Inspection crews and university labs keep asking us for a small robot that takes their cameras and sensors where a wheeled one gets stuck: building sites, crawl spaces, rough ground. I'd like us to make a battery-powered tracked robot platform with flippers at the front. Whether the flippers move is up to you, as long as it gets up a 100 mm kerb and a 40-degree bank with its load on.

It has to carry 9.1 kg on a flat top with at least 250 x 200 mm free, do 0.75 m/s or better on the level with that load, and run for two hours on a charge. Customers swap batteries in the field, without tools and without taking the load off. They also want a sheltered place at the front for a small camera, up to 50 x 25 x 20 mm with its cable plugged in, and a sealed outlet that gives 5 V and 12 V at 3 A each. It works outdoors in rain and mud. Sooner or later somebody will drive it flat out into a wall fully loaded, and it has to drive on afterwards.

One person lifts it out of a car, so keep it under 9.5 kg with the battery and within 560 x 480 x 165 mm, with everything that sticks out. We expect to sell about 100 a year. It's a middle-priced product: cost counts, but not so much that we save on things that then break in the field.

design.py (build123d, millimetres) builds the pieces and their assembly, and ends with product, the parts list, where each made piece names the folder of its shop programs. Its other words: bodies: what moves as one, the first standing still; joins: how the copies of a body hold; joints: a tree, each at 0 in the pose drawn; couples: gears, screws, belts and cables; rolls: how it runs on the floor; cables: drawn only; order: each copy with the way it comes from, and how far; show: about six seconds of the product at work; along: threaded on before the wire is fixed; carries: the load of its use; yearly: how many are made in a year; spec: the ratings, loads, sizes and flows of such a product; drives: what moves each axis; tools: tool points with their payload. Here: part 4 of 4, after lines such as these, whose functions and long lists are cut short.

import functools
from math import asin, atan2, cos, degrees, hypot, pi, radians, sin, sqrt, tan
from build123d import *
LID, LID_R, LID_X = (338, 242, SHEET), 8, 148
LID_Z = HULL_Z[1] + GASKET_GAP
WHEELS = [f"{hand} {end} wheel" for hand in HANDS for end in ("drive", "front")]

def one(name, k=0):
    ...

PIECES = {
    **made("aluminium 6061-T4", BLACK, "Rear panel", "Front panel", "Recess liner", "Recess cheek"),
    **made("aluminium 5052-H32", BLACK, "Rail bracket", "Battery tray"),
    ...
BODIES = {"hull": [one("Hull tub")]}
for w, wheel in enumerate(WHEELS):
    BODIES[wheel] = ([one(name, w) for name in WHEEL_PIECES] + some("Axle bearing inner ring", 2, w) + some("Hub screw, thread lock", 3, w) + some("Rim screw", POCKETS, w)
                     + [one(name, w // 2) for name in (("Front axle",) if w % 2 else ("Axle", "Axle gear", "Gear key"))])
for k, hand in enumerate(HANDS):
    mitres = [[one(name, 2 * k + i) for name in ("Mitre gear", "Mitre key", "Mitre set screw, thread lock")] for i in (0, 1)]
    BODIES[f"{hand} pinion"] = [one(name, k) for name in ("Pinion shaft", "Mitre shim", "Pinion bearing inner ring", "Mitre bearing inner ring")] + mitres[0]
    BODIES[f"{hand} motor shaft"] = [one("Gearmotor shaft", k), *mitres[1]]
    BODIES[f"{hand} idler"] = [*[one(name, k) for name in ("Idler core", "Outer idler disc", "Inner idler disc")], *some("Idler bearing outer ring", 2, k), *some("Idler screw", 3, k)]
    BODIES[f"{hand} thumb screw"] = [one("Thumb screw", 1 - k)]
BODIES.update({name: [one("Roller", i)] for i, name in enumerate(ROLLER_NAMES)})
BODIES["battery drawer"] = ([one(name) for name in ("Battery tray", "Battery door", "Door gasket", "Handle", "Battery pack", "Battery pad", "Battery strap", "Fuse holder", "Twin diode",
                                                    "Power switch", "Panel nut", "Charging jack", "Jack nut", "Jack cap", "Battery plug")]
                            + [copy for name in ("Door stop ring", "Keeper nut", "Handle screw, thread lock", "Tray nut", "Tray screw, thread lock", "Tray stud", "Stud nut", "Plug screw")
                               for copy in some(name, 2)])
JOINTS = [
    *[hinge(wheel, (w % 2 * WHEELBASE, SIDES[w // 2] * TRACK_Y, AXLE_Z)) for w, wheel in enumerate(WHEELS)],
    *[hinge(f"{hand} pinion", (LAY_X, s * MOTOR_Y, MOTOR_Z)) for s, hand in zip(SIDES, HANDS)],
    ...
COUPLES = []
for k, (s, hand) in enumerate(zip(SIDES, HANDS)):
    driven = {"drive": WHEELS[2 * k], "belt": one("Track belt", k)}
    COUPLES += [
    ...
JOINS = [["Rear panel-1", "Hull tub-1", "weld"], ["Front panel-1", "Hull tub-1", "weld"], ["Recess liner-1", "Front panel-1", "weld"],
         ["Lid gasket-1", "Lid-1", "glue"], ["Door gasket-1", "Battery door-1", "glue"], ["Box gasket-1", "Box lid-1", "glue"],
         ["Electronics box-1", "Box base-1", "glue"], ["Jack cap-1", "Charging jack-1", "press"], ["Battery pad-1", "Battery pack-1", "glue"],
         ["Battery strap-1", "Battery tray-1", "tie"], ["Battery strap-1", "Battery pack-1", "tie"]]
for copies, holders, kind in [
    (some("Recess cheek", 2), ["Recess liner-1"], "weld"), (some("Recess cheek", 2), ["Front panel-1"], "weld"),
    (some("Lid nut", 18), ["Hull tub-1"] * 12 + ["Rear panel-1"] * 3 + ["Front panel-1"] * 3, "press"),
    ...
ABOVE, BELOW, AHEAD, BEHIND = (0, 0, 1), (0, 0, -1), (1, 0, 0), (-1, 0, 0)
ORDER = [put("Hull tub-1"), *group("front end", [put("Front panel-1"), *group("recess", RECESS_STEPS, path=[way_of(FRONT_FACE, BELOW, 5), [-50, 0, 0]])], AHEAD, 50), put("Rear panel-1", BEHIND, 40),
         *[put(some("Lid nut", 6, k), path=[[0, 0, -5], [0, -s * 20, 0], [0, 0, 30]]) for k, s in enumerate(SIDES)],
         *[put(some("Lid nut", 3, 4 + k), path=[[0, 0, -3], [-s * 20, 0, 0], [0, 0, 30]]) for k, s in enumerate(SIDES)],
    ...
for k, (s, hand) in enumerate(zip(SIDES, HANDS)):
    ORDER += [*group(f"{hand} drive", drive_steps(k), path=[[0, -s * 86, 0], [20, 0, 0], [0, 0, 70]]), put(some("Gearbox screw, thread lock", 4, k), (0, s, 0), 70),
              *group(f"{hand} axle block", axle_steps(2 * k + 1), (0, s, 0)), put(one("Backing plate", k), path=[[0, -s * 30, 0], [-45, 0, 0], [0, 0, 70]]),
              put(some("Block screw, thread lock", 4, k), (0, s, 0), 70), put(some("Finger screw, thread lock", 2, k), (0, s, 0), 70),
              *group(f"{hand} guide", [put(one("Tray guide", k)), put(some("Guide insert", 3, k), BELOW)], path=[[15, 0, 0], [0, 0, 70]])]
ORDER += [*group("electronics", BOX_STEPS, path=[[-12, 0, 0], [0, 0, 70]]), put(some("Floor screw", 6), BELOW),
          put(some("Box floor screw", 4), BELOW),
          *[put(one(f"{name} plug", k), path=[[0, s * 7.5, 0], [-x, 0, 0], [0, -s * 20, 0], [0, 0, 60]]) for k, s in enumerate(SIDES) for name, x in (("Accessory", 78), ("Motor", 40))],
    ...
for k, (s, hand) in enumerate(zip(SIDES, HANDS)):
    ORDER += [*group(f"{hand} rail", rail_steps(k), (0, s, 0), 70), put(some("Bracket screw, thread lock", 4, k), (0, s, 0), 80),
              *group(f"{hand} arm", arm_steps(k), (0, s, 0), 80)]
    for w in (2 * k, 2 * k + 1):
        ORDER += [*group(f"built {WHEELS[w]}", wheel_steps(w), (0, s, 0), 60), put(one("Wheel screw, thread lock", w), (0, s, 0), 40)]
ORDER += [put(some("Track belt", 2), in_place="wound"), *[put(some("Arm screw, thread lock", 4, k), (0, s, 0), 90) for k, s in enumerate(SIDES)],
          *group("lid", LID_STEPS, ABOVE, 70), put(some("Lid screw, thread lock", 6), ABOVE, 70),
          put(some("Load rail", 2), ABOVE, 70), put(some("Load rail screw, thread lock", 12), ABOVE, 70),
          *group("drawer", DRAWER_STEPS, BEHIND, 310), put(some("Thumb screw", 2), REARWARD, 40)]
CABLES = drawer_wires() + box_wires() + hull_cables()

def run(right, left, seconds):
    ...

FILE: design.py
product = {
    "name": "15 tracked robot platform",
    "yearly": 100,
    "pieces": PIECES,
    "bodies": BODIES,
    "joins": JOINS,
    "joints": JOINTS,
    "couples": COUPLES,
    # 50 W at 4000 rpm through 18:1 and 32:26, less the gears' losses; the driver's current limit sets the peak
    "drives": [{"joint": WHEELS[2 * k], "by": [one("Gearmotor", k), one("Gearmotor shaft", k)], "rated": 2.25, "peak": 5.5, "speed": 1080} for k in (0, 1)],
    "tools": [{"on": "Lid-1", "at": [LID_X, 0, LID_Z + LID[2]], "payload_kg": 9.1}],
    "carries": [{"on": ["Lid-1"], "newtons": 90}],
    "rolls": {"along": [1, 0, 0], "wheels": []},  # it runs on its belts, and no wheel touches the floor
    # 25.6 V, 20 A: pack, fuse, switch, drawer connector, driver, in 2.5 mm2. The switch cuts the drives; there is no other stop button and no brake.
    # Braking, 13 A at most: half of the twin diode leads it past the open switch to the pack, in 1 mm2. If fuse or pack is open, the driver shorts the motors at 31 V.
    # 29.6 V, 3 A: charging jack, 5 A fuse, the diode's other half, which keeps the jack dead, and the 20 A fuse to the pack; its sleeve to the pack's minus; in 0.5 mm2.
    # Motors, 2.6 A rated and 6.5 A peak: driver channels 1 (right) and 2 (left), motor sockets and plugs, 1.5 mm2.
    # Encoders, 5 V 30 mA from the driver: its two headers, flat cables, encoder sockets and plugs, five-core cables.
    # 5 V 3 A and 12 V 3 A: regulator board, fed from the driver's battery terminals in 1 mm2; with the driver's command lines they go by
    # the right accessory plug and an eight-core cable to the payload socket in the front recess.
    # Charge gauge, 25.6 V 8 mA: regulator board, left accessory plug, a two-core cable with a loop to lift the lid by.
    "cables": CABLES,
    "order": ORDER,
    "show": [run(720, 720, 2.5), run(1080, 360, 1.5), run(0, 0, 2)],
    "spec": {"size": [483, 432, 146], "grams": 6800, "volts": 25.6, "watts": 50, "run_hours": 2, "use": "outdoor",
             "loads": [{"joint": WHEELS[0], "newton_metres": 5.5}, {"on": "Idler core-1", "newtons": 300, "way": [-0.9, 0, -0.4]},
                       {"on": "Idler core-2", "newtons": 1100, "way": BEHIND},
                       {"on": "Roller rail-1", "newtons": 165, "way": ABOVE}, {"on": "Handle-1", "newtons": 150, "way": BEHIND}]},
}
